**Hand-over after the visit: clamp for lifting steel plate, 1 tonne**

The customer supplies plate yards and steel fabricators. Their riggers move single plates upright, hung by the upper edge from a crane hook. They need a clamp for that job and would take 3,000 a year.

**What it lifts**
- Rated load is 1,000 kg. Every clamp is proof-loaded to twice that, with no permanent set.
- Plates are 6 to 20 mm thick, structural and wear grades up to 350 HV, often with scale on them. The edge must go in at least 50 mm.
- It must squeeze the plate with at least 1.5 times the load, at any thickness.
- It also raises plates from flat. These lie on 40 mm bearers, so whatever goes underneath must fit that gap.

**How it is handled**
- One rigger, in gloves. No hand force above 60 N to release it.
- It must stay shut on the plate when the sling goes slack, and stay open by itself while he guides it on or off.
- It hangs on their existing hooks, which need a clear round opening of 45 mm.
- No more than 4.5 kg, as it is carried about all day.

**Conditions**
- Outdoors and in unheated shops: rain, grit, knocks.
- Worn gripping faces must be replaceable in a yard workshop with hand tools, without welding.
- It is sold in Europe, so it will be type-tested to EN 13155 and needs lasting marking.

**Money and means**
- Works cost should stay under €110.
- The maker is a mid-sized lifting-gear firm. It has CNC turning and milling, sawing, thermal cutting, presses, welding, heat treatment, painting and a test bench. Regular suppliers do castings, forgings, springs, wire goods, plating, rubber and plastic mouldings, and standard parts.

# The design

**What the load does**

The rated load is 1,000 × 9.81 = 9.81 kN, and proof is 19.6 kN. When a plate is raised from flat, its far edge stays on the ground, so the hook pulls with about 4.9 kN square to the plate. I design for 5.5 to 22 mm plate, to leave room round the 6 to 20 mm asked.

**1. Let the load make the grip.** A screw clamp is the simple alternative. At a friction of 0.2 on two faces it needs 9.81 / (2 × 0.2) = 24.5 kN. On an M16 screw that takes about 0.2 × 24,500 × 0.016 = 78 N·m, which is a spanner job on every lift. I use a toothed cam that the hook's pull turns against the plate, with a fixed pad opposite.

**2. Guide the pull before it reaches the cam.** An eye hinged straight to the cam's tail would save parts. But on 5.5 mm plate the tail pin lies 22 mm to the hook side of the cam shaft, so a pull square to the plate would turn the cam open. Instead the eye pulls a slide pin that runs in grooves parallel to the slot, and two links join this pin to the tail. Two 18 mm spacers stop the eye's swing and take the side pull: up to 22 kN by estimate, or 22,000 × 30 / 4 / 573 = 288 MPa in bending.

**3. An eccentric arc for every thickness.** The cam's toothed arc has a 32.5 mm radius and its centre lies 23.9 mm from the shaft. The contact then stays within 2.5 mm of the pad's centre from 0 to 22 mm. Moments about the shaft, without friction, give the squeeze:
- 5.5 mm plate: (38.8 + 37.5 / 2) / 23.4 = 2.5 times the load
- 22 mm plate: (34.3 + 21 / 2) / 21 = 2.1 times the load

So the jaws are spread by up to 24.5 kN. Cam and pad are 16MnCr5, case hardened to 55–60 HRC, well above 350 HV plate.

**4. Ribbed sides round an open throat.** The grip bends the body behind the slot. Through the guide grooves, each side is 89 mm deep and, leaving out the slide pin's way in through the far side, at least 5.5 mm thick. That gives 24,500 × 83 / (2 × 5.5 × 89² / 6) + 24,500 / 979 = 165 MPa at rated load. The throat's corners peak far higher: I estimate 860 MPa at proof load on thin plate. The body is therefore 42CrMo4, quenched and tempered after welding to 38 HRC, with 1,050 MPa of yield.

Flat sides of 10.5 mm would weigh about 14,000 mm² × 10.5 mm × 7.85 g/cm³ = 1.15 kg each. A 6 mm side with a 4.5 mm rib weighs about 0.9 kg, and the half kilo saved on the pair keeps the clamp under 4.5 kg. Milling such ribs from thick plate would cost time on 6,000 sides a year, so the cost aim settles on drop forging.

**5. A thin lower jaw.** From the pad's face to the underside is 32 mm, to go between plate and floor on 40 mm bearers. The pad's nut is therefore sunk into the underside. A block between the sides carries the pad and runs on 46 mm behind the throat, where it backs the sides.

**6. One spring for shut and open.** An extension spring runs from the links' ears to a pin in a U-shaped lock lever. With the lever in, the spring pulls the cam shut, and its line passes 18 mm beyond the lever's pivot, which holds the lever on a stop pin. Empty, it pulls 20 + 2.09 × (72.6 − 55) = 57 N. Thrown over, the lever drives the links' noses before it until they drop into its catches, with the jaw 23 mm open.

A single bolt through the lever's pivot would lie in the spring's path. Two short shoulder screws leave 19 mm between their heads for the 18 mm spring.

**7. Pins that need few fasteners.** The slide pin is 39 mm long and lies between groove floors 40 mm apart. It goes in through a hole in the far side, 14 mm beyond its working stroke. Once the cam shaft is in, the pad stops the cam before the pin can get back there. The link pin is stepped and held between the links. This saves clips and plugs, again for cost.

**8. A hook eye that clears the body.** The bore is 51 mm. With the eye straight and pushed fully in, its ring still stands 9.6 mm clear of the sides.

**How each piece is made**
- Sides: drop forged with 5° of draft; inner face, grooves and sockets milled.
- Pad block: plasma cut and milled. Spacers: turned, with spigots that locate the sides.
- Cam: cut from plate, teeth and bores milled, case hardened, ground. Its tooth roots are round, for the cutter and the quench.
- Pad: turned with ring teeth, case hardened.
- Eye: 42CrMo4, drop forged, drilled and reamed, hardened.
- Links: 42CrMo4, cut from 5 mm sheet, one shape for both sides, hardened.
- Shaft, slide pin and link pin: 42CrMo4, turned, hardened, ground.
- Lever: 3 mm S235 strip bent over a 6 mm radius, zinc plated. Lever screws: turned C45. Cam washers: turned free-cutting steel.
- Spring: 2 mm wire, 19 coils. Ring: bent and welded. Chain links: bent and closed cold.
- Rating plate: brass, so that the marking lasts outdoors.
- Bought: M6 bolt and lock nut, M8 castle nuts, spring pins, hardened 6 mm dowel as stop pin, drive rivets.

**Order of assembly**
1. Preheat. Weld block and spacers to the open near side, put in the stop pin, and weld on the far side from outside. Leave the jaw's flat face unwelded, so that the pad's seat stays round.
2. Ream the shaft's bores in line; harden, temper and powder coat.
3. Bolt in the pad.
4. On the bench, stack link, spring pin, link pin, cam, spring and second link; pin the spring's other end to the lever.
5. Feed this linkage in from the jaw's mouth, add the eye, and put in the slide pin.
6. Fit washers and cam shaft, and cross-pin the shaft.
7. Fit lever screws, nuts and their pins, then chain and ring.
8. Proof-load, then rivet on the rating plate.

**Check against the brief**
- Rated and proof load: to be tested. The throat's corners are the weak spot; with an oily plate and freshly greased pins I estimate 980 MPa of the 1,050. That is too close for an estimate: before release the peak, and fatigue beside the throat's welds, must be worked out, and the corners thickened if need be.
- Plate 6 to 20 mm: met; the jaw opens from 0 to 24 mm, and latches at 23.
- Plate to 350 HV: the teeth are harder, about 600 HV at 55 HRC; their bite on such plate and through scale is to be tested.
- Edge 50 mm in: met, 59 mm.
- Squeeze of 1.5 times: 2.1 without friction, about 1.7 by estimate with it; to be tested. The teeth must then give a friction of 1 / (2 × 1.7) = 0.29, not just the 0.2 of a screw clamp; if oily or scaled plate gives less, the cam's arc must be redrawn for more squeeze.
- 40 mm bearers: met, 32 mm. Raising a plate from flat: to be tested.
- Release under 60 N, by one rigger in gloves: to be tested. I estimate 17 to 40 N to lift the lever over centre, but opening the jaw to its latch also takes a push on the eye, still to be worked out.
- Shut on a slack sling: missed. The spring holds the jaw only while little weight rests on the eye. A push of about 54 N lifts the cam off thin plate, so a heavy hook block must not be set down on the clamp: the plate could fall. Before the clamp goes on sale, its lock must hold the jaw shut under that weight too, and still let go under 60 N. Still to be worked out are the weight to allow for, a catch that blocks the links or the slide pin on any plate from 6 to 20 mm, and how the lever frees it before it drives the links open. The model that follows has only the spring for this.
- Stays open: the links' noses lie in catches 6 mm deep, undercut so that the clamp's weight draws them in; whether they hold under knocks is to be tested.
- Hook opening 45 mm: met, 51 mm.
- Mass 4.5 kg: met by estimate, about 4.0 kg.
- Outdoor use: to be tested. The pins are greased and unsealed, so they need regular care.
- Replaceable faces: met for the pad, with a bolt and pins, but the shaft must come out first. A new cam means taking out the whole linkage and driving the spring pin out of the links; whether a yard workshop manages that with hand tools is to be tested.
- EN 13155: to be tested. Lasting marking: the riveted brass plate is drawn, but its wording isn't in the model yet.
- €110: not costed.

Two more points stay open. The lever rests 48 to 78° past centre, which guards against snags but makes for a long throw and a hard snap on to the stop pin, hence the hardened dowel; its sockets must still be tested under repeated snaps. And 42CrMo4 can crack beside welds, hence the preheat and a filler that hardens with the body. A weld procedure test must prove both, and each body needs a crack test after tempering.

design.py (build123d, millimetres) builds the pieces and their assembly, and ends with product, the parts list, where each made piece names the folder of its shop programs. Its other words: bodies: what moves as one, the first standing still; joins: how the copies of a body hold; joints: a tree, each at 0 in the pose drawn; after: joints that move first; holds_by: the pair that keeps a setting, or hand, or load; lifted: off the floor for this move; stops: copies that meet at the end of a range; loops: pins that close a linkage; springs: their two ends; order: each copy with the way it comes from, and how far; show: about six seconds of the product at work; slack: loose by nature, but captive; in_place: wound, tied or threaded where it sits; yearly: how many are made in a year; spec: the ratings, loads, sizes and flows of such a product; aside: pushed off its place meanwhile; tolerances: datums, sizes and fits that matter, by piece.

FILE: design.py
"""Vertical plate lifting clamp, 1 tonne, for plates to 22 mm. 

Flat pieces are drawn in their own XY plane; at() stands them up, with their Z toward the near side."""
from math import acos, atan2, cos, degrees, dist, radians, sin, sqrt, tan

from build123d import *


# Places in the side view (x, z)
SHAFT = (0, 75)
PIVOT = (-62.5, 117)
PAD_X = -21.5
GUIDE_Z = 49.5
SPACERS = [(-130, 81), (-124, 17)]

# Body. An outline is a list of arcs (x, y, radius), anticlockwise; a negative radius is hollow.
GAP, PLATE_T, RIB_H = 30, 6, 4.5
DRAFT, RIB_DRAFT = 5, 20
EDGE_R, RIB_TOP_R, RIB_ROOT_R = 1.5, 2, 3
JAW_Z, ROOT_X = 27, -60
JAW_TIP = [(-25, 25, 25), (-1.5, 21.5, 3), (-4.5, JAW_Z - 3, 3)]
THROAT = (ROOT_X + 12, JAW_Z + 12, -12)
PLATE = [(-109, 40, 40), *JAW_TIP, THROAT, (ROOT_X + 8, 53, -8), (0.5, 75, 14), (-2, 78.5, 17), (-61.5, 117, 10), (-94, 56, 55)]
RIB = [(-160, 31, 6), (-118, -2, -35), (-59, 38, 35), (-24, 15, 7), (-47, 38, -16), (-53, 47, -10), (-1.5, 71, 15), (-0.5, 75.5, 14),
       (-61, 55.5, 35), (-116, 101, -35), (-160, 68, 6)]
HEEL_X = -100  # the pad block runs on behind the throat and backs the plates where they bend most
HEEL_PLUG = (HEEL_X + 3, 14)  # a plug weld ties the heel to the far plate, where no torch reaches between the plates
THROAT_STEP = 1.5  # the block's throat lies this much under the plates' edges
BLOCK = [(HEEL_X, 6, 6), *JAW_TIP, (ROOT_X + 18, JAW_Z - 3, 3), (ROOT_X + 14, JAW_Z + 3 - THROAT_STEP, -3), (*THROAT[:2], THROAT[2] - THROAT_STEP),
         (ROOT_X - 3 - THROAT_STEP, 37, 3), (ROOT_X - 19, 38, -10), (HEEL_X, 20, 6)]
GROOVE_W, GROOVE_DEPTH, GROOVE_R = 10.4, 5, 3
ENTRY_D, OVERRUN = 14.2, 14  # the slide pin's way in lies this far beyond its stroke
SPACER_D, WELD_BEVEL, SPIGOT_D, SPIGOT_L = 18, 2, 12, 4
STOP_D, STOP_L = 6, 35  # ISO 8734 6 x 35, shut in between the plates; the lever snaps on to it
SOCKET_PLAY = 0.2  # round and under the spigots and the stop pin

# Pad, on an ISO 4762 M6 bolt and an ISO 7040 lock nut
PAD_D, PAD_H, PAD_CHAMFER, SEAT_D = 24, 12, 1.25, 24.25
PAD_GROOVE_R, PAD_BALL_D, PAD_GROOVE_DEPTH = 8.5, 4, 1.2
BOLT_HOLE, HEAD_BORE, HEAD_DEPTH, HEAD_SINK = 6.6, 11, 7.5, 0.8
NUT_BORE, NUT_Z = 18, 13

# Cam, about its shaft. The toothed arc is eccentric, so it meets every thickness of plate over the pad.
CAM_T = 14
ARC, ARC_R = (PAD_X - SHAFT[0], -10.5), 32.5
TOOTH_STEP, TEETH, TEETH_BEHIND, TOOTH_H, TIP_R = 6.5, 16, 4, 1.25, 0.2
ROOT_R = 1.1  # the roots are round, for the cutter and the quench
TAIL, TAIL_R = (-28, 20), 12.5
CAM_BACK = [(-4, -1, 18), (-10, 29, -6), (*TAIL, TAIL_R), (-62, -20, -30), (-34.5, -37.5, 1.5)]
SHAFT_HEAD_D, SHAFT_HEAD_H, SPOT_D, SPOT_DEPTH = 20, 5, 6, 0.3
SHAFT_D, SHAFT_L = 16, 60  # cross-pinned outside the far plate
CENTRE_DEPTH = 2.5  # centre hole in the tip
PLAY, SHAFT_PLAY, EDGE = 0.1, 0.2, 0.5
WASHER_D, WASHER_BORE, WASHER_T = 22, 16.5, 7.5

# Links, about the slide pin. They pull on the tail of the cam; their ears carry the spring, and a nose for the lever's catch.
LINK, LINK_T, LINK_GAP, LINK_BOSS_R, NECK_X, NECK_Y, NECK_R = 105, 5, 19, 12, 20, 19, 10
EAR = (96, 18)
NOSE, NOSE_R = (95, 29), 2  # undercut, so that the clamp's weight draws the catch in
LINK_ARCS = [(0, 0, LINK_BOSS_R + 1), (NECK_X, -NECK_Y, -NECK_R), (LINK - NECK_X, -NECK_Y, -NECK_R), (LINK, 0, LINK_BOSS_R), (104, 26.5, -6),
             (*NOSE, NOSE_R), (81, NECK_Y, -NECK_R), (22, 14.5, -NECK_R)]
PIN_D, PIN_PLAY, TAIL_BORE = 12, 0.15, 14
SLIDE_BORE, SLIDE_PIN, FLATS, FLAT_L = 14, 39, 10, 5  # the pin slides on the flats at its ends
ROLL_PIN, ROLL_PIN_L = 4, 28  # ISO 8752 4 x 28
STROKE, LATCHED = 40, 38  # the jaw is then 24 and 23 open

# Lifting eye, about the slide pin
EYE_L, EYE_BORE, EYE_D, EYE_T, EYE_BOSS_R = 116, 51, 80, 15, 16
HUB_D, HUB_T = 22, 18  # centres the eye between the links
EYE_SWING = [-34, 32]  # between two spacers
RING_EDGE_R, SHANK_EDGE_R = 6, 2.5
FLANK = [(-39, 80, -65), (-87, 26, 6), (-93, 27.5, 6)]  # waist and shoulder

# Lock lever, about its pivot, with the bow toward -X. Locked, the spring runs under the pivot and holds the bow on the stop pin.
# Thrown over, its upper edge drives the links' noses before it until they drop behind the catch, which holds the jaw open.
LEVER_L, LEVER_W, LEVER_T, LEVER_R, BEND_R, LEVER_TILT = 61, 29, 3, 10, 6, 18
BOW_TOP = 14
BOW_BOTTOM, ANCHOR, ANCHOR_R = -23.5, (-48, -30.5), 4.5
CATCH_X, CATCH_DEPTH, CATCH_R, LIP_R = -38, 6, 3, 1
LEG = [(0, 0, LEVER_R), (CATCH_X + LIP_R, LEVER_R - LIP_R, LIP_R), (CATCH_X - CATCH_R, LEVER_R - CATCH_DEPTH + CATCH_R, -CATCH_R),
       (-51.5, BOW_TOP - 2, 2), (-70, BOW_TOP - 3, 3), (-70, BOW_BOTTOM + 3, 3),
       (-57, BOW_BOTTOM - 4, -4), (*ANCHOR, ANCHOR_R), (-24, -LEVER_R - 12, -12)]
CHAIN_HOLE_D, CHAIN_HOLE_Y = 8, 5.5
LEVER_OPEN = 174.5  # the noses then lie in the catch
SCREW_D, SCREW_HOLE, SCREW_L, THREAD_L, JOURNAL_D, JOURNAL_L = 8, 8.2, 14, 11, 10, 3.8
SCREW_HEAD_D, SCREW_HEAD_H, SCREW_EDGE, SLOT_W, SLOT_DEPTH, SLOT_TURN = 14, 1.7, 0.6, 1.6, 0.9, -55
NUT_AF, NUT_H, NUT_BODY, NUT_SLOT, NUT_TURN = 13, 6.5, 3.5, 2.5, 5  # DIN 937 M8
NUT_PIN, NUT_PIN_L = 2, 14  # ISO 8752 2 x 14

# Spring, chain and ring
# The spring is close wound, with initial tension: locked, it pulls 57 N when empty, 71 N on 5.5 mm plate and 117 N on 22 mm.
# Latched open it is still taut, and draws the lever's catch down on the noses.
SPRING_WIRE, SPRING_D, LOOP_D = 2, 18, 14.5
SPRING_COILS, LOOP_H = 19, 7.5
INITIAL_TENSION = 20  # newtons
CHAIN_WIRE, CHAIN_PITCH, CHAIN_W, CHAIN_TILTS = 5, 18.5, 17, (3, 20)  # the sizes of DIN 766 5 x 18.5
RING_WIRE, RING_R, RING, RING_WELD = 6, 35, (-75.5, 144.5), 200

# Rating plate, on DIN 1476 drive rivets
TAG, TAG_TILT, TAG_L, TAG_W, TAG_T, TAG_R = (-94.7, 96.2), 22, 48, 27, 0.5, 3
RIVET_GRID, RIVET_D, RIVET_L, RIVET_HEAD_D, RIVET_HEAD_H, TAG_HOLE = (41, 19), 2.5, 4, 4.4, 1.6, 2.9


def turned(point, angle, origin=(0, 0)):
    c, s = cos(radians(angle)), sin(radians(angle))
    return origin[0] + c * point[0] - s * point[1], origin[1] + s * point[0] + c * point[1]


def bearing(start, end):
    return degrees(atan2(end[1] - start[1], end[0] - start[0]))


# What follows from the sizes
FACE_Y, RIB_Y = GAP / 2 + PLATE_T, GAP / 2 + PLATE_T + RIB_H
TAIL_AT = turned(TAIL, 0, SHAFT)
SLIDE = (TAIL_AT[0] - sqrt(LINK**2 - (TAIL_AT[1] - GUIDE_Z) ** 2), GUIDE_Z)
ENTRY = (SLIDE[0] - OVERRUN, GUIDE_Z)
GROOVE = (ENTRY[0] - ENTRY_D / 2 - EDGE, SLIDE[0] + STROKE + (SLIDE_BORE - PIN_PLAY) / 2)
LINK_TILT = bearing(SLIDE, TAIL_AT)
EYE_TILT = 90 - degrees(acos((GUIDE_Z - EYE_D / 2) / EYE_L))
EAR_AT, ANCHOR_AT = turned(EAR, LINK_TILT, SLIDE), turned(ANCHOR, LEVER_TILT, PIVOT)
LEVER_STOP = turned((1 - LEVER_L, BOW_BOTTOM - STOP_D / 2 - PLAY), LEVER_TILT, PIVOT)
STOP_DEPTH = (STOP_L - GAP) / 2 + SOCKET_PLAY
SEAT_Z = SHAFT[1] + ARC[1] - ARC_R - PAD_H
SPRING_FREE = (SPRING_COILS + 1) * SPRING_WIRE + 2 * LOOP_H  # free and fitted length are both taken over the loops
SPRING_L, SPRING_TILT = dist(EAR_AT, ANCHOR_AT) + ROLL_PIN + 2 * SPRING_WIRE, bearing(ANCHOR_AT, EAR_AT)
SPRING_END = turned((-ROLL_PIN / 2 - SPRING_WIRE, 0), SPRING_TILT, ANCHOR_AT)
CHAIN_R, CHAIN_STRAIGHT = (CHAIN_W - CHAIN_WIRE) / 2, CHAIN_PITCH + 2 * CHAIN_WIRE - CHAIN_W
BOW_AT = turned((LEVER_T / 2 - LEVER_L, CHAIN_HOLE_Y + CHAIN_R), LEVER_TILT, PIVOT)
KNUCKLE = turned((CHAIN_STRAIGHT, 0), CHAIN_TILTS[0], BOW_AT)
SECOND_LINK = turned((CHAIN_R + 0.5, 0), CHAIN_TILTS[1], KNUCKLE)
RING_EYE = turned((CHAIN_STRAIGHT + CHAIN_R, 0), CHAIN_TILTS[1], SECOND_LINK)
RIVETS = [turned((i * RIVET_GRID[0] / 2, j * RIVET_GRID[1] / 2), TAG_TILT, TAG) for i in (-1, 1) for j in (-1, 1)]
SHAFT_PIN_Y, NUT_PIN_Y = RIB_Y + ROLL_PIN / 2 + 1.2, FACE_Y + NUT_BODY + NUT_PIN / 2 + 0.6
ON = (Align.CENTER, Align.CENTER, Align.MIN)


def arc_ends(arcs):
    """Where each arc of an outline starts and ends, between the tangents to its neighbours."""
    normals = [bearing(a, b) - degrees(acos((a[2] - b[2]) / dist(a[:2], b[:2]))) for a, b in zip(arcs, arcs[1:] + arcs[:1])]
    return [(turned((r, 0), normals[i - 1], (x, y)), turned((r, 0), normals[i], (x, y))) for i, (x, y, r) in enumerate(arcs)]


def outline(arcs):
    ends = arc_ends(arcs)
    with BuildSketch(mode=Mode.PRIVATE) as sketch:
        with BuildLine():
            for i, (start, end) in enumerate(ends):
                TangentArc(start, end, tangent=Line(ends[i - 1][1], start) % 1)
        make_face()
    return sketch.face()


def forged_plate():
    """The near side plate before it is drilled and grooved; its inner face is on XY."""
    with BuildPart() as plate:
        Box(400, 400, PLATE_T, align=ON)
        extrude(Pos(Z=PLATE_T) * outline(RIB), RIB_H, (0, 0, 1), taper=RIB_DRAFT)
        fillet(plate.edges().group_by(Axis.Z)[-1], RIB_TOP_R)
        fillet(plate.faces().filter_by(Plane.XY).sort_by(Axis.Z)[1].inner_wires()[0].edges(), RIB_ROOT_R)
        extrude(outline(PLATE), 2 * PLATE_T, (0, 0, 1), taper=DRAFT, mode=Mode.INTERSECT)
        rim = [e for f in plate.faces() if f.bounding_box().min.Z < 1 for e in f.edges() if e.bounding_box().min.Z > 1]
        fillet(rim, EDGE_R)
    return plate.part


def side_plate():
    with BuildPart() as plate:
        add(forged_plate())
        with BuildSketch():
            with Locations((sum(GROOVE) / 2, GUIDE_Z)):
                RectangleRounded(GROOVE[1] - GROOVE[0], GROOVE_W, GROOVE_R)
        extrude(amount=GROOVE_DEPTH, mode=Mode.SUBTRACT)
        with Locations(LEVER_STOP):
            Cylinder((STOP_D + SOCKET_PLAY) / 2, STOP_DEPTH, align=ON, mode=Mode.SUBTRACT)
        for place, d in ((SHAFT, SHAFT_D), (PIVOT, SCREW_HOLE)):
            with Locations(place):
                Hole(d / 2)
    return plate.part


def make_near_plate():
    with BuildPart() as plate:
        add(side_plate())
        with Locations(*[(*place, PLATE_T) for place in RIVETS]):
            Hole(RIVET_D / 2, RIVET_L)
        with Locations(*SPACERS):
            Cylinder((SPIGOT_D + SOCKET_PLAY) / 2, SPIGOT_L + SOCKET_PLAY, align=ON, mode=Mode.SUBTRACT)
    return plate.part


def make_far_plate():
    with BuildPart() as plate:
        add(mirror(side_plate(), Plane.XY, mode=Mode.PRIVATE))
        with Locations(*SPACERS, HEEL_PLUG):
            Hole((SPIGOT_D + SOCKET_PLAY) / 2)  # the spacers and the block's heel are plug welded through these
        with Locations(ENTRY):
            Hole(ENTRY_D / 2)
    return plate.part


def make_pad_block():
    with BuildPart() as block:
        extrude(outline(BLOCK), GAP / 2, both=True)
        with Locations(Plane((PAD_X, JAW_Z, 0), z_dir=(0, 1, 0))):
            CounterBoreHole(BOLT_HOLE / 2, SEAT_D / 2, JAW_Z - SEAT_Z)
        with Locations(Plane((PAD_X, NUT_Z, 0), z_dir=(0, -1, 0))):
            Cylinder(NUT_BORE / 2, NUT_Z, align=ON, mode=Mode.SUBTRACT)
    return block.part


def pin(d, length, edge=EDGE):
    """A chamfered pin along Z, about its middle."""
    with BuildPart() as rod:
        Cylinder(d / 2, length)
        chamfer(rod.edges().filter_by(GeomType.CIRCLE), edge)
    return rod.part


def make_spacer():
    with BuildPart() as spacer:
        add(pin(SPACER_D, GAP, WELD_BEVEL))
        add(pin(SPIGOT_D, GAP + 2 * SPIGOT_L))
    return spacer.part


def make_pad():
    with BuildPart() as pad:
        Cylinder(PAD_D / 2, PAD_H, align=ON)
        chamfer(pad.edges().sort_by(Axis.Z)[-1], PAD_CHAMFER)
        chamfer(pad.edges().sort_by(Axis.Z)[0], EDGE)
        with Locations((0, 0, PAD_H)):
            CounterBoreHole(BOLT_HOLE / 2, HEAD_BORE / 2, HEAD_DEPTH)
        chamfer(pad.edges().group_by(Axis.Z)[-1].sort_by(SortBy.RADIUS)[0], HEAD_SINK)
        fillet(pad.edges().filter_by_position(Axis.Z, PAD_H - HEAD_DEPTH, PAD_H - HEAD_DEPTH).sort_by(SortBy.RADIUS)[-1], EDGE)
        with Locations((0, 0, PAD_H - PAD_GROOVE_DEPTH + PAD_BALL_D / 2)):
            Torus(PAD_GROOVE_R, PAD_BALL_D / 2, mode=Mode.SUBTRACT)
    return pad.part


def cam_arcs():
    """V teeth with round tips and roots, then the back of the cam."""
    arcs = []
    for i in range(TEETH):
        angle = 270 + (i - TEETH_BEHIND) * TOOTH_STEP
        arcs += [(*turned((ARC_R - TIP_R, 0), angle, ARC), TIP_R),
                 (*turned((ARC_R - TOOTH_H + ROOT_R, 0), angle + TOOTH_STEP / 2, ARC), -ROOT_R)]
    return arcs[:-1] + CAM_BACK


def make_cam():
    with BuildPart() as cam:
        extrude(outline(cam_arcs()), CAM_T / 2, both=True)
        for place, d in (((0, 0), SHAFT_D), (TAIL, TAIL_BORE)):
            with Locations(place):
                Hole(d / 2)
    return cam.part


def make_cam_shaft():
    """Z is 0 under the head."""
    with BuildPart() as shaft:
        Cylinder(SHAFT_HEAD_D / 2, SHAFT_HEAD_H, align=ON)
        chamfer(shaft.edges().sort_by(Axis.Z)[-1], EDGE)
        with Locations((0, 0, SHAFT_HEAD_H)):
            Hole(SPOT_D / 2, SPOT_DEPTH)
        with BuildSketch():
            Circle((SHAFT_D - SHAFT_PLAY) / 2)
        extrude(amount=-SHAFT_L)
        chamfer(shaft.edges().sort_by(Axis.Z)[0], 1)
        with Locations((0, 0, -SHAFT_L)):
            Cone(CENTRE_DEPTH * tan(radians(30)), 0, CENTRE_DEPTH, align=ON, mode=Mode.SUBTRACT)
        with Locations(Plane.XZ.shift_origin((0, 0, -RIB_Y - SHAFT_PIN_Y))):
            Hole(ROLL_PIN / 2)
    return shaft.part


def make_cam_washer():
    with BuildPart() as washer:
        add(pin(WASHER_D, WASHER_T))
        Hole(WASHER_BORE / 2)
    return washer.part


def make_link():
    with BuildPart() as link:
        extrude(outline(LINK_ARCS), LINK_T / 2, both=True)
        for place, d in (((0, 0), SLIDE_BORE), ((LINK, 0), PIN_D), (EAR, ROLL_PIN)):
            with Locations(place):
                Hole(d / 2)
    return link.part


def make_link_pin():
    with BuildPart() as stepped:
        add(pin(TAIL_BORE - PLAY, LINK_GAP, 0.3))
        add(pin(PIN_D - PIN_PLAY, LINK_GAP + 2 * LINK_T))
    return stepped.part


def make_slide_pin():
    with BuildPart() as slide:
        add(pin(SLIDE_BORE - PIN_PLAY, SLIDE_PIN))
        with BuildSketch(Plane.YZ):
            with GridLocations(2 * FLATS, SLIDE_PIN, 2, 2):
                RectangleRounded(FLATS, 2 * FLAT_L, EDGE)
        extrude(amount=SLIDE_BORE, both=True, mode=Mode.SUBTRACT)
    return slide.part


def forged_eye():
    """The eye before it is drilled; the dies part on XY."""
    lean, middle = EYE_T / 2 * tan(radians(DRAFT)), (EYE_BORE + EYE_D) / 4
    with BuildPart() as eye:
        extrude(outline([(0, 0, EYE_BOSS_R), *FLANK, *[(x, -y, r) for x, y, r in FLANK[::-1]]]), EYE_T / 2, (0, 0, 1), taper=DRAFT)
        fillet(eye.edges().group_by(Axis.Z)[-1], SHANK_EDGE_R)
        with Locations((-EYE_L, 0)):
            Hole(middle)
        with BuildSketch(Plane.XZ.shift_origin((-EYE_L, 0, 0))) as section:
            Polygon((EYE_BORE / 2, 0), (EYE_D / 2, 0), (EYE_D / 2 - lean, EYE_T / 2), (EYE_BORE / 2 + lean, EYE_T / 2), align=None)
            fillet(section.vertices().group_by(Axis.Y)[-1], RING_EDGE_R)
        revolve(axis=Axis((-EYE_L, 0, 0), (0, 0, 1)))
        with Locations((0, 0, EYE_T / 2)):
            Cone((HUB_D + HUB_T - EYE_T) / 2, HUB_D / 2, (HUB_T - EYE_T) / 2, align=ON)
        mirror(about=Plane.XY)
    return eye.part


def make_eye():
    with BuildPart() as eye:
        add(forged_eye())
        Hole(SLIDE_BORE / 2)
    return eye.part


def make_lever():
    with BuildPart() as lever:
        with BuildSketch(Plane.XZ):
            RectangleRounded(2 * LEVER_L, LEVER_W, BEND_R + LEVER_T)
            RectangleRounded(2 * (LEVER_L - LEVER_T), LEVER_W - 2 * LEVER_T, BEND_R, mode=Mode.SUBTRACT)
        extrude(amount=LEVER_L, both=True)
        extrude(outline(LEG), LEVER_W, both=True, mode=Mode.INTERSECT)
        Hole(JOURNAL_D / 2)
        with Locations(ANCHOR):
            Hole(ROLL_PIN / 2)
        with Locations(Plane.YZ.shift_origin((0, CHAIN_HOLE_Y, 0))):
            Hole(CHAIN_HOLE_D / 2)
    return lever.part


def screw_profile():
    head, journal, shank, top = SCREW_HEAD_D / 2, JOURNAL_D / 2 - PLAY, SCREW_D / 2, JOURNAL_L + SCREW_HEAD_H
    return [(0, -SCREW_L), (shank - 0.8, -SCREW_L), (shank, 0.8 - SCREW_L), (shank, 0), (journal, 0), (journal, JOURNAL_L),
            (head, JOURNAL_L), (head, top - SCREW_EDGE), (head - SCREW_EDGE, top), (0, top)]


def make_lever_screw():
    """A shoulder screw, M8; Z is 0 at the shoulder that seats on the side plate."""
    with BuildPart() as screw:
        with BuildSketch(Plane.XZ):
            Polygon(*screw_profile(), align=None)
        revolve(axis=Axis.Z)
        with Locations((0, 0, JOURNAL_L + SCREW_HEAD_H)):
            Box(SCREW_HEAD_D + 1, SLOT_W, 2 * SLOT_DEPTH, (0, 0, SLOT_TURN), mode=Mode.SUBTRACT)
        with Locations(Plane.XZ.shift_origin((0, 0, GAP / 2 - NUT_PIN_Y))):
            Hole(NUT_PIN / 2)
    return screw.part


def make_spring():
    """Along Z, as fitted. Each loop is smaller than the coils, and is closed down on the end coil round its pin."""
    loop = LOOP_D / 2
    with BuildPart() as spring:
        with Locations((0, 0, loop), (0, 0, SPRING_L - loop)):
            Torus(loop - SPRING_WIRE / 2, SPRING_WIRE / 2, rotation=(90, 0, 0))
        with Locations((0, 0, LOOP_H)):
            Cylinder(SPRING_D / 2, SPRING_L - 2 * LOOP_H, align=ON)  # the coils are drawn as a tube
            Cylinder(SPRING_D / 2 - SPRING_WIRE, SPRING_L - 2 * LOOP_H, align=ON, mode=Mode.SUBTRACT)
    return spring.part


def make_chain_link():
    """About the centre of one end; the butt lies in the middle of one side."""
    with BuildPart() as link:
        with BuildLine() as path:
            CenterArc((0, 0), CHAIN_R, 90, 180)
            Line((0, -CHAIN_R), (CHAIN_STRAIGHT, -CHAIN_R))
            CenterArc((CHAIN_STRAIGHT, 0), CHAIN_R, 270, 180)
            Line((CHAIN_STRAIGHT, CHAIN_R), (0, CHAIN_R))
        with BuildSketch(Plane.YZ.shift_origin((0, CHAIN_R, 0))):
            Circle(CHAIN_WIRE / 2)
        sweep(path=path.wire())
    return link.part


def make_ring():
    """The butt lies on +X; it is welded and ground flush before plating."""
    with BuildPart() as ring:
        Torus(RING_R, RING_WIRE / 2)
    return ring.part


def make_rating_plate():
    with BuildPart() as tag:
        with BuildSketch():
            RectangleRounded(TAG_L, TAG_W, TAG_R)
            with GridLocations(*RIVET_GRID, 2, 2):
                Circle(TAG_HOLE / 2, mode=Mode.SUBTRACT)
        extrude(amount=TAG_T)
    return tag.part

# Bought parts


def make_rivet():
    # Drawn as driven home; its raised grooves stand 0.15 over the hole when new
    with BuildPart() as rivet:
        with BuildSketch(Plane.XZ):
            with BuildLine():
                Polyline((0, RIVET_HEAD_H), (0, -RIVET_L), (RIVET_D / 2, -RIVET_L), (RIVET_D / 2, 0), (RIVET_HEAD_D / 2, 0))
                TangentArc((0, RIVET_HEAD_H), (RIVET_HEAD_D / 2, 0), tangent=(1, 0))
            make_face()
        revolve(axis=Axis.Z)
    return rivet.part


def make_spring_pin(d, length):
    # Drawn as fitted and without its slit; free, it is 0.3 to 0.6 over the hole
    with BuildPart() as tube:
        add(pin(d, length, d / 12))
        Hole(0.3 * d)
    return tube.part


def make_stop_pin():
    with BuildPart() as dowel:
        Cylinder(STOP_D / 2, STOP_L, align=ON)
        chamfer(dowel.edges().filter_by(GeomType.CIRCLE), STOP_D / 10)
    return dowel.part


def hexagon_nut(flats, height, thread):
    with BuildPart() as nut:
        with BuildSketch():
            RegularPolygon(flats / 2, 6, major_radius=False)
        extrude(amount=height)
        with Locations((0, 0, height / 2)):
            add(pin(1.2 * flats, height, 0.1 * flats), mode=Mode.INTERSECT)
        Hole(thread / 2)
    return nut.part


def make_castle_nut():
    with BuildPart() as nut:
        add(hexagon_nut(NUT_AF, NUT_H, SCREW_D))
        with Locations((0, 0, NUT_BODY)):
            for angle in (30, 90, 150):
                Box(2 * NUT_AF, NUT_SLOT, NUT_H, (0, 0, angle), align=ON, mode=Mode.SUBTRACT)
    return nut.part


def make_pad_nut():
    """ISO 7040 M6, with its nylon collar."""
    with BuildPart() as nut:
        add(hexagon_nut(10, 5.2, 6))
        Cylinder(4.5, 7, align=ON)
        Hole(3)
    return nut.part


def make_pad_bolt():
    """ISO 4762 M6 x 20."""
    with BuildPart() as bolt:
        Cylinder(5, 6, align=ON)
        with BuildSketch():
            Circle(3)
        extrude(amount=-20)
        with BuildSketch(Plane.XY.offset(6)):
            RegularPolygon(2.5, 6, major_radius=False)
        extrude(amount=-3.3, mode=Mode.SUBTRACT)
    return bolt.part


def at(place, y=0, angle=0, side=-1):
    """Stands a piece at (x, z) of the side view, turned anticlockwise, with its Z toward the near (-1) or far (1) side."""
    return Pos(place[0], y, place[1]) * Rot(90, 0, 0) * Rot(0, 0, angle) * Rot(0, 90 + 90 * side, 0)


def xyz(place, y=0):
    return [place[0], y, place[1]]


SIDES, ACROSS = (-1, 1), [0, 1, 0]

if __name__ == "__main__":
    spacer, washer, link, screw, chain = make_spacer(), make_cam_washer(), make_link(), make_lever_screw(), make_chain_link()
    nut, rivet, roll_pin, nut_pin = make_castle_nut(), make_rivet(), make_spring_pin(ROLL_PIN, ROLL_PIN_L), make_spring_pin(NUT_PIN, NUT_PIN_L)
    assembly = Compound(children=[
        at((0, 0), -GAP / 2) * make_near_plate(),  # Near plate
        at((0, 0), GAP / 2) * make_far_plate(),  # Far plate
        at((0, 0)) * make_pad_block(),  # Pad block
        *[at(place) * spacer for place in SPACERS],  # Spacer
        at(LEVER_STOP, STOP_L / 2) * make_stop_pin(),  # Stop pin
        Pos(PAD_X, 0, SEAT_Z) * make_pad(),  # Pad
        Pos(PAD_X, 0, SEAT_Z + PAD_H - HEAD_DEPTH) * make_pad_bolt(),  # Pad bolt
        Pos(PAD_X, 0, NUT_Z) * Rot(180, 0, 0) * make_pad_nut(),  # Pad nut
        at(SHAFT) * make_cam(),  # Cam
        at(SHAFT, -RIB_Y) * make_cam_shaft(),  # Cam shaft
        *[at(SHAFT, side * (GAP + CAM_T) / 4) * washer for side in SIDES],  # Cam washer
        *[at(SLIDE, side * (LINK_GAP + LINK_T) / 2, LINK_TILT) * link for side in SIDES],  # Link
        at(TAIL_AT) * make_link_pin(),  # Link pin
        at(SLIDE, 0, EYE_TILT) * make_eye(),  # Lifting eye
        at(SLIDE) * make_slide_pin(),  # Slide pin
        at(SHAFT, SHAFT_PIN_Y) * Rot(90, 0, 0) * roll_pin,  # Spring pin-1
        at(EAR_AT) * roll_pin,  # Spring pin-2
        at(ANCHOR_AT) * roll_pin,  # Spring pin-3
        at(PIVOT, 0, LEVER_TILT) * make_lever(),  # Lock lever
        *[at(PIVOT, side * GAP / 2, NUT_TURN, -side) * screw for side in SIDES],  # Lever screw
        *[at(PIVOT, side * FACE_Y, NUT_TURN, side) * nut for side in SIDES],  # Castle nut
        *[at(PIVOT, side * NUT_PIN_Y, NUT_TURN) * Rot(90, 0, 0) * nut_pin for side in SIDES],  # Nut pin
        Pos(xyz(SPRING_END)) * Rot(0, 90 - SPRING_TILT, 0) * make_spring(),  # Spring
        at(BOW_AT, 0, CHAIN_TILTS[0]) * chain,  # Chain link-1
        at(SECOND_LINK, 0, CHAIN_TILTS[1]) * Rot(-90, 0, 0) * chain,  # Chain link-2
        at(RING, 0, RING_WELD) * make_ring(),  # Pull ring
        at(TAG, -FACE_Y, TAG_TILT) * make_rating_plate(),  # Rating plate
        *[at(place, -FACE_Y - TAG_T) * rivet for place in RIVETS],  # Drive rivet
    ])

PAINT, BLACK, ZINC = "#ffe000 paint", "blackened steel", "zinc steel"
S355, ALLOY, CASE = "structural steel S355", "alloy steel 42CrMo4", "case-hardening steel 16MnCr5"
NEAR, FAR, UP, DOWN = [0, -1, 0], [0, 1, 0], [0, 0, 1], [0, 0, -1]
CHAIN_PULLED = {"first link": -185, "second link": 70}
RATED, GRIP_RATIO = 9810, 2.5  # newtons on the eye; the jaws squeeze with 2 to 2.5 times that
HOOK_AT = xyz(turned((-EYE_L - EYE_BORE / 2, 0), EYE_TILT, SLIDE))
PLATES, TIES = ["Near plate-1", "Far plate-1"], ["Pad block-1", "Spacer-1", "Spacer-2"]

product = {
    "name": "Vertical plate lifting clamp, 1 t",
    "yearly": 3000,
    "pieces": {
        "Near plate": {"folder": "near_plate", "material": ALLOY, "finish": PAINT},
        "Far plate": {"folder": "far_plate", "material": ALLOY, "finish": PAINT},
        "Pad block": {"folder": "pad_block", "material": ALLOY, "finish": PAINT},
        "Spacer": {"folder": "spacer", "material": ALLOY, "finish": PAINT},
        "Pad": {"folder": "pad", "material": CASE, "finish": BLACK},
        "Cam": {"folder": "cam", "material": CASE, "finish": BLACK},
        "Cam shaft": {"folder": "cam_shaft", "material": ALLOY, "finish": BLACK},
        "Cam washer": {"folder": "cam_washer", "material": "free-cutting steel 11SMnPb30", "finish": BLACK},
        "Link": {"folder": "link", "material": ALLOY, "finish": BLACK},
        "Link pin": {"folder": "link_pin", "material": ALLOY, "finish": BLACK},
        "Lifting eye": {"folder": "eye", "material": ALLOY, "finish": BLACK},
        "Slide pin": {"folder": "slide_pin", "material": ALLOY, "finish": BLACK},
        "Lock lever": {"folder": "lever", "material": "mild steel S235", "finish": ZINC},
        "Lever screw": {"folder": "lever_screw", "material": "steel C45", "finish": ZINC,
                        "threads": [{"male": True, "d": SCREW_D, "pitch": 1.25, "from": [0, 0, THREAD_L - SCREW_L], "to": [0, 0, -SCREW_L]}]},
        "Spring": {"folder": "spring", "material": "spring steel", "finish": ZINC},
        "Chain link": {"folder": "chain_link", "material": "mild steel S235", "finish": ZINC},
        "Pull ring": {"folder": "ring", "material": S355, "finish": ZINC},
        "Rating plate": {"folder": "rating_plate", "material": "brass C260", "finish": "brass"},
        "Pad bolt": {"bought": "ISO4762 M6x20", "finish": BLACK},
        "Pad nut": {"bought": "ISO7040 M6"},
        "Castle nut": {"bought": "DIN 937 M8 thin castle nut", "material": "steel", "finish": ZINC, "grams": 4,
                       "threads": [{"male": False, "d": SCREW_D, "pitch": 1.25, "from": [0, 0, 0], "to": [0, 0, NUT_H]}]},
        "Nut pin": {"bought": "ISO 8752 spring pin 2 x 14", "material": "spring steel", "finish": ZINC, "grams": 0.2},
        "Spring pin": {"bought": "ISO 8752 spring pin 4 x 28", "material": "spring steel", "finish": BLACK, "grams": 1.7},
        # The stop pin goes through the body's quench and temper, which leave it at about 45 HRC
        "Stop pin": {"bought": "ISO 8734 hardened dowel pin 6 x 35", "material": "bearing steel 100Cr6", "finish": PAINT, "grams": 7.7},
        "Drive rivet": {"bought": "DIN 1476 round-head grooved pin 2.5 x 4", "material": "steel", "finish": ZINC, "grams": 0.3},
    },
    "bodies": {
        "frame": PLATES,
        "slide pin": ["Slide pin-1"],
        "eye": ["Lifting eye-1"],
        "links": ["Link-1", "Link-2", "Link pin-1", "Spring pin-2"],
        "shaft": ["Cam shaft-1", "Spring pin-1"],
        "cam": ["Cam-1"],
        "lever": ["Lock lever-1", "Spring pin-3"],
        "first link": ["Chain link-1"],
        "second link": ["Chain link-2"],
        "ring": ["Pull ring-1"],
    },
    "joins": [
        # MIG, preheated in a jig, with a CrMo filler that hardens with the body.
        # The block, then the spacers, are welded round to the near plate, and dressed, while it lies open. The far plate
        # is welded from outside: plug welds on the spigots and the heel, and seams along the block's throat, tip and back.
        # The flat face of the jaw has no bevel and no seam on either side, so that the pad's seat stays whole and round.
        # The beads and the block's hand-ground bevels, 6 mm in the throat and 4 mm elsewhere, are not drawn
        *[[piece, plate, "weld"] for piece in TIES for plate in PLATES],
        ["Spring pin-1", "Cam shaft-1", "press"],
        ["Spring pin-2", "Link-1", "press"], ["Spring pin-2", "Link-2", "press"], ["Spring pin-3", "Lock lever-1", "press"],
        *[[f"Nut pin-{n}", f"Lever screw-{n}", "press"] for n in (1, 2)],
        *[[f"Drive rivet-{n}", "Near plate-1", "press"] for n in (1, 2, 3, 4)],
    ],
    "joints": [
        {"name": "stroke", "type": "slide", "on": "frame", "moves": "slide pin", "at": xyz(SLIDE), "axis": [1, 0, 0], "range": [0, STROKE], "holds_by": "load"},
        {"name": "eye", "type": "hinge", "on": "slide pin", "moves": "eye", "at": xyz(SLIDE), "axis": ACROSS, "range": EYE_SWING, "lifted": True, "holds_by": "hand"},
        {"name": "shaft", "type": "hinge", "on": "frame", "moves": "shaft", "at": xyz(SHAFT), "axis": ACROSS},
        {"name": "cam", "type": "hinge", "on": "frame", "moves": "cam", "at": xyz(SHAFT), "axis": ACROSS},  # it runs on the loose shaft
        {"name": "links", "type": "hinge", "on": "cam", "moves": "links", "at": xyz(TAIL_AT), "axis": ACROSS},
        {"name": "lever", "type": "hinge", "on": "frame", "moves": "lever", "at": xyz(PIVOT), "axis": ACROSS, "range": [0, LEVER_OPEN],
         "after": {**CHAIN_PULLED, "stroke": STROKE}},
        {"name": "first link", "type": "hinge", "on": "lever", "moves": "first link", "at": xyz(BOW_AT), "axis": ACROSS, "slack": True},
        {"name": "second link", "type": "hinge", "on": "first link", "moves": "second link", "at": xyz(KNUCKLE), "axis": ACROSS, "slack": True},
        {"name": "ring", "type": "hinge", "on": "second link", "moves": "ring", "at": xyz(RING_EYE), "axis": ACROSS, "slack": True},
    ],
    "loops": [{"between": ["links", "slide pin"], "at": xyz(SLIDE), "axis": ACROSS}],
    "stops": [
        {"joint": "stroke", "at": 0, "between": ["Cam-1", "Pad-1"]},
        {"joint": "stroke", "at": STROKE, "between": ["Slide pin-1", "Near plate-1"]},
        {"joint": "eye", "at": EYE_SWING[0], "between": ["Lifting eye-1", "Spacer-2"]},
        {"joint": "eye", "at": EYE_SWING[1], "between": ["Lifting eye-1", "Spacer-1"]},
        {"joint": "lever", "at": LEVER_OPEN, "between": ["Lock lever-1", "Link-1"]},
        {"joint": "lever", "at": 0, "between": ["Lock lever-1", "Stop pin-1"]},
    ],
    "springs": [{"copy": "Spring-1", "from": ["lever", xyz(ANCHOR_AT)], "to": ["links", xyz(EAR_AT)]}],
    "order": [
        {"put": ["Near plate-1"]},
        {"put": TIES, "from": FAR, "travel": 20},
        {"put": ["Stop pin-1"], "from": FAR, "travel": 40},
        {"put": ["Far plate-1"], "from": FAR, "travel": 20},
        {"put": ["Pad-1"], "path": [[0, 0, 10], [50, 0, 0]]},
        {"put": ["Pad bolt-1"], "from": UP, "travel": 110},
        {"put": ["Pad nut-1"], "from": DOWN, "travel": 20},
        # The linkage is stacked on the near link, which lies flat on the anvil: its anchor pin is pressed in first, and the far link last.
        # The lever's anchor pin is then driven through the spring's other loop, over a slotted anvil between the legs.
        {"group": "linkage", "steps": [
            {"put": ["Link-1"]},
            {"put": ["Spring pin-2"], "from": FAR, "travel": 10},
            {"put": ["Link pin-1"], "from": FAR, "travel": 10},
            {"put": ["Cam-1"], "from": FAR, "travel": 30},
            {"put": ["Spring-1"], "from": FAR, "travel": 30},
            {"put": ["Link-2"], "from": FAR, "travel": 10},
            {"put": ["Lock lever-1"], "from": UP, "travel": 60},
            {"put": ["Spring pin-3"], "from": NEAR, "travel": 30}]},
        {"put": ["@linkage"], "path": [[60, 0, 20], [80, 0, 80]]},
        {"put": ["Lifting eye-1"], "from": [-1, 0, 0], "travel": 50},
        # With the cam and the lever still loose, the body is slid along until the way in lies over the bores of links and eye, and then back.
        # Once the cam shaft is in, the pad keeps the slide pin from the way in, and the floors of the grooves shut it in.
        {"put": ["Slide pin-1"], "from": FAR, "travel": 50, "aside": {
            **{copy: [OVERRUN, 0, 0] for copy in (*PLATES, *TIES, "Stop pin-1", "Pad-1", "Pad bolt-1", "Pad nut-1")},
            **{copy: [0, 0, 25] for copy in ("Lock lever-1", "Spring pin-3")}}},
        {"put": ["Cam washer-1", "Cam washer-2"], "from": [1, 0, 0], "travel": 40},
        {"put": ["Cam shaft-1"], "from": NEAR, "travel": 65},
        {"put": ["Spring pin-1"], "from": UP, "travel": 35},
        *[{"put": [f"Lever screw-{n}"], "path": [[0, -side * (SCREW_L + (GAP - LEVER_W) / 2 + LEVER_T + PLAY), 0], [0, 0, 30]]} for n, side in enumerate(SIDES, 1)],
        {"put": ["Castle nut-1"], "from": NEAR, "travel": 12},
        {"put": ["Castle nut-2"], "from": FAR, "travel": 12},
        {"put": ["Nut pin-1", "Nut pin-2"], "from": [-sin(radians(NUT_TURN)), 0, cos(radians(NUT_TURN))], "travel": 20},
        # The ring comes welded and plated. The two links are closed cold, and bear a hand's pull with their butts open
        {"group": "pull", "steps": [
            {"put": ["Pull ring-1"]},
            {"put": ["Chain link-2"], "in_place": "opened"}]},
        {"put": ["@pull"], "from": UP, "travel": 40},
        {"put": ["Chain link-1"], "in_place": "opened"},
        {"put": ["Rating plate-1"], "from": NEAR, "travel": 10},
        {"put": [f"Drive rivet-{n}" for n in (1, 2, 3, 4)], "from": NEAR, "travel": 10},
    ],
    "show": [
        {"move": CHAIN_PULLED, "seconds": 0.7},
        {"move": {"lever": 128}, "seconds": 0.7},
        {"move": {"lever": 166, "stroke": STROKE}, "seconds": 0.8},
        {"move": {"lever": LEVER_OPEN - 0.5}, "seconds": 0.3},
        {"move": {"stroke": LATCHED}, "seconds": 0.8},
        {"move": {"lever": 166, "stroke": STROKE}, "seconds": 0.4},
        {"move": {"lever": 128, "stroke": 0}, "seconds": 0.8},
        {"move": {"lever": 0}, "seconds": 0.7},
        {"move": {joint: 0 for joint in CHAIN_PULLED}, "seconds": 0.7},
    ],
    "tolerances": {
        **{plate: {"datums": [[*TAG, 0], [*SHAFT, z], [*PIVOT, z]]} for plate, z in (("Near plate", 3), ("Far plate", -3))},
        "together": [["Near plate", "Far plate"]],  # the shaft's bores are placed from the pad's seat and reamed in line after welding
    },
    "spec": {
        "grams": 3700,
        "loads": [{"on": "Lifting eye-1", "newtons": RATED, "way": [-1, 0, 0], "at": HOOK_AT},
                  {"on": "Lifting eye-1", "newtons": RATED / 2, "way": UP, "at": xyz(turned((-EYE_L, EYE_BORE / 2), EYE_TILT, SLIDE))},  # raising a plate that lies flat
                  {"on": "Pad-1", "newtons": GRIP_RATIO * RATED, "way": DOWN}, {"on": "Cam-1", "newtons": GRIP_RATIO * RATED, "way": UP, "at": [PAD_X, 0, SEAT_Z + PAD_H]},
                  {"joint": "lever", "newtons": 250}],
    },
}
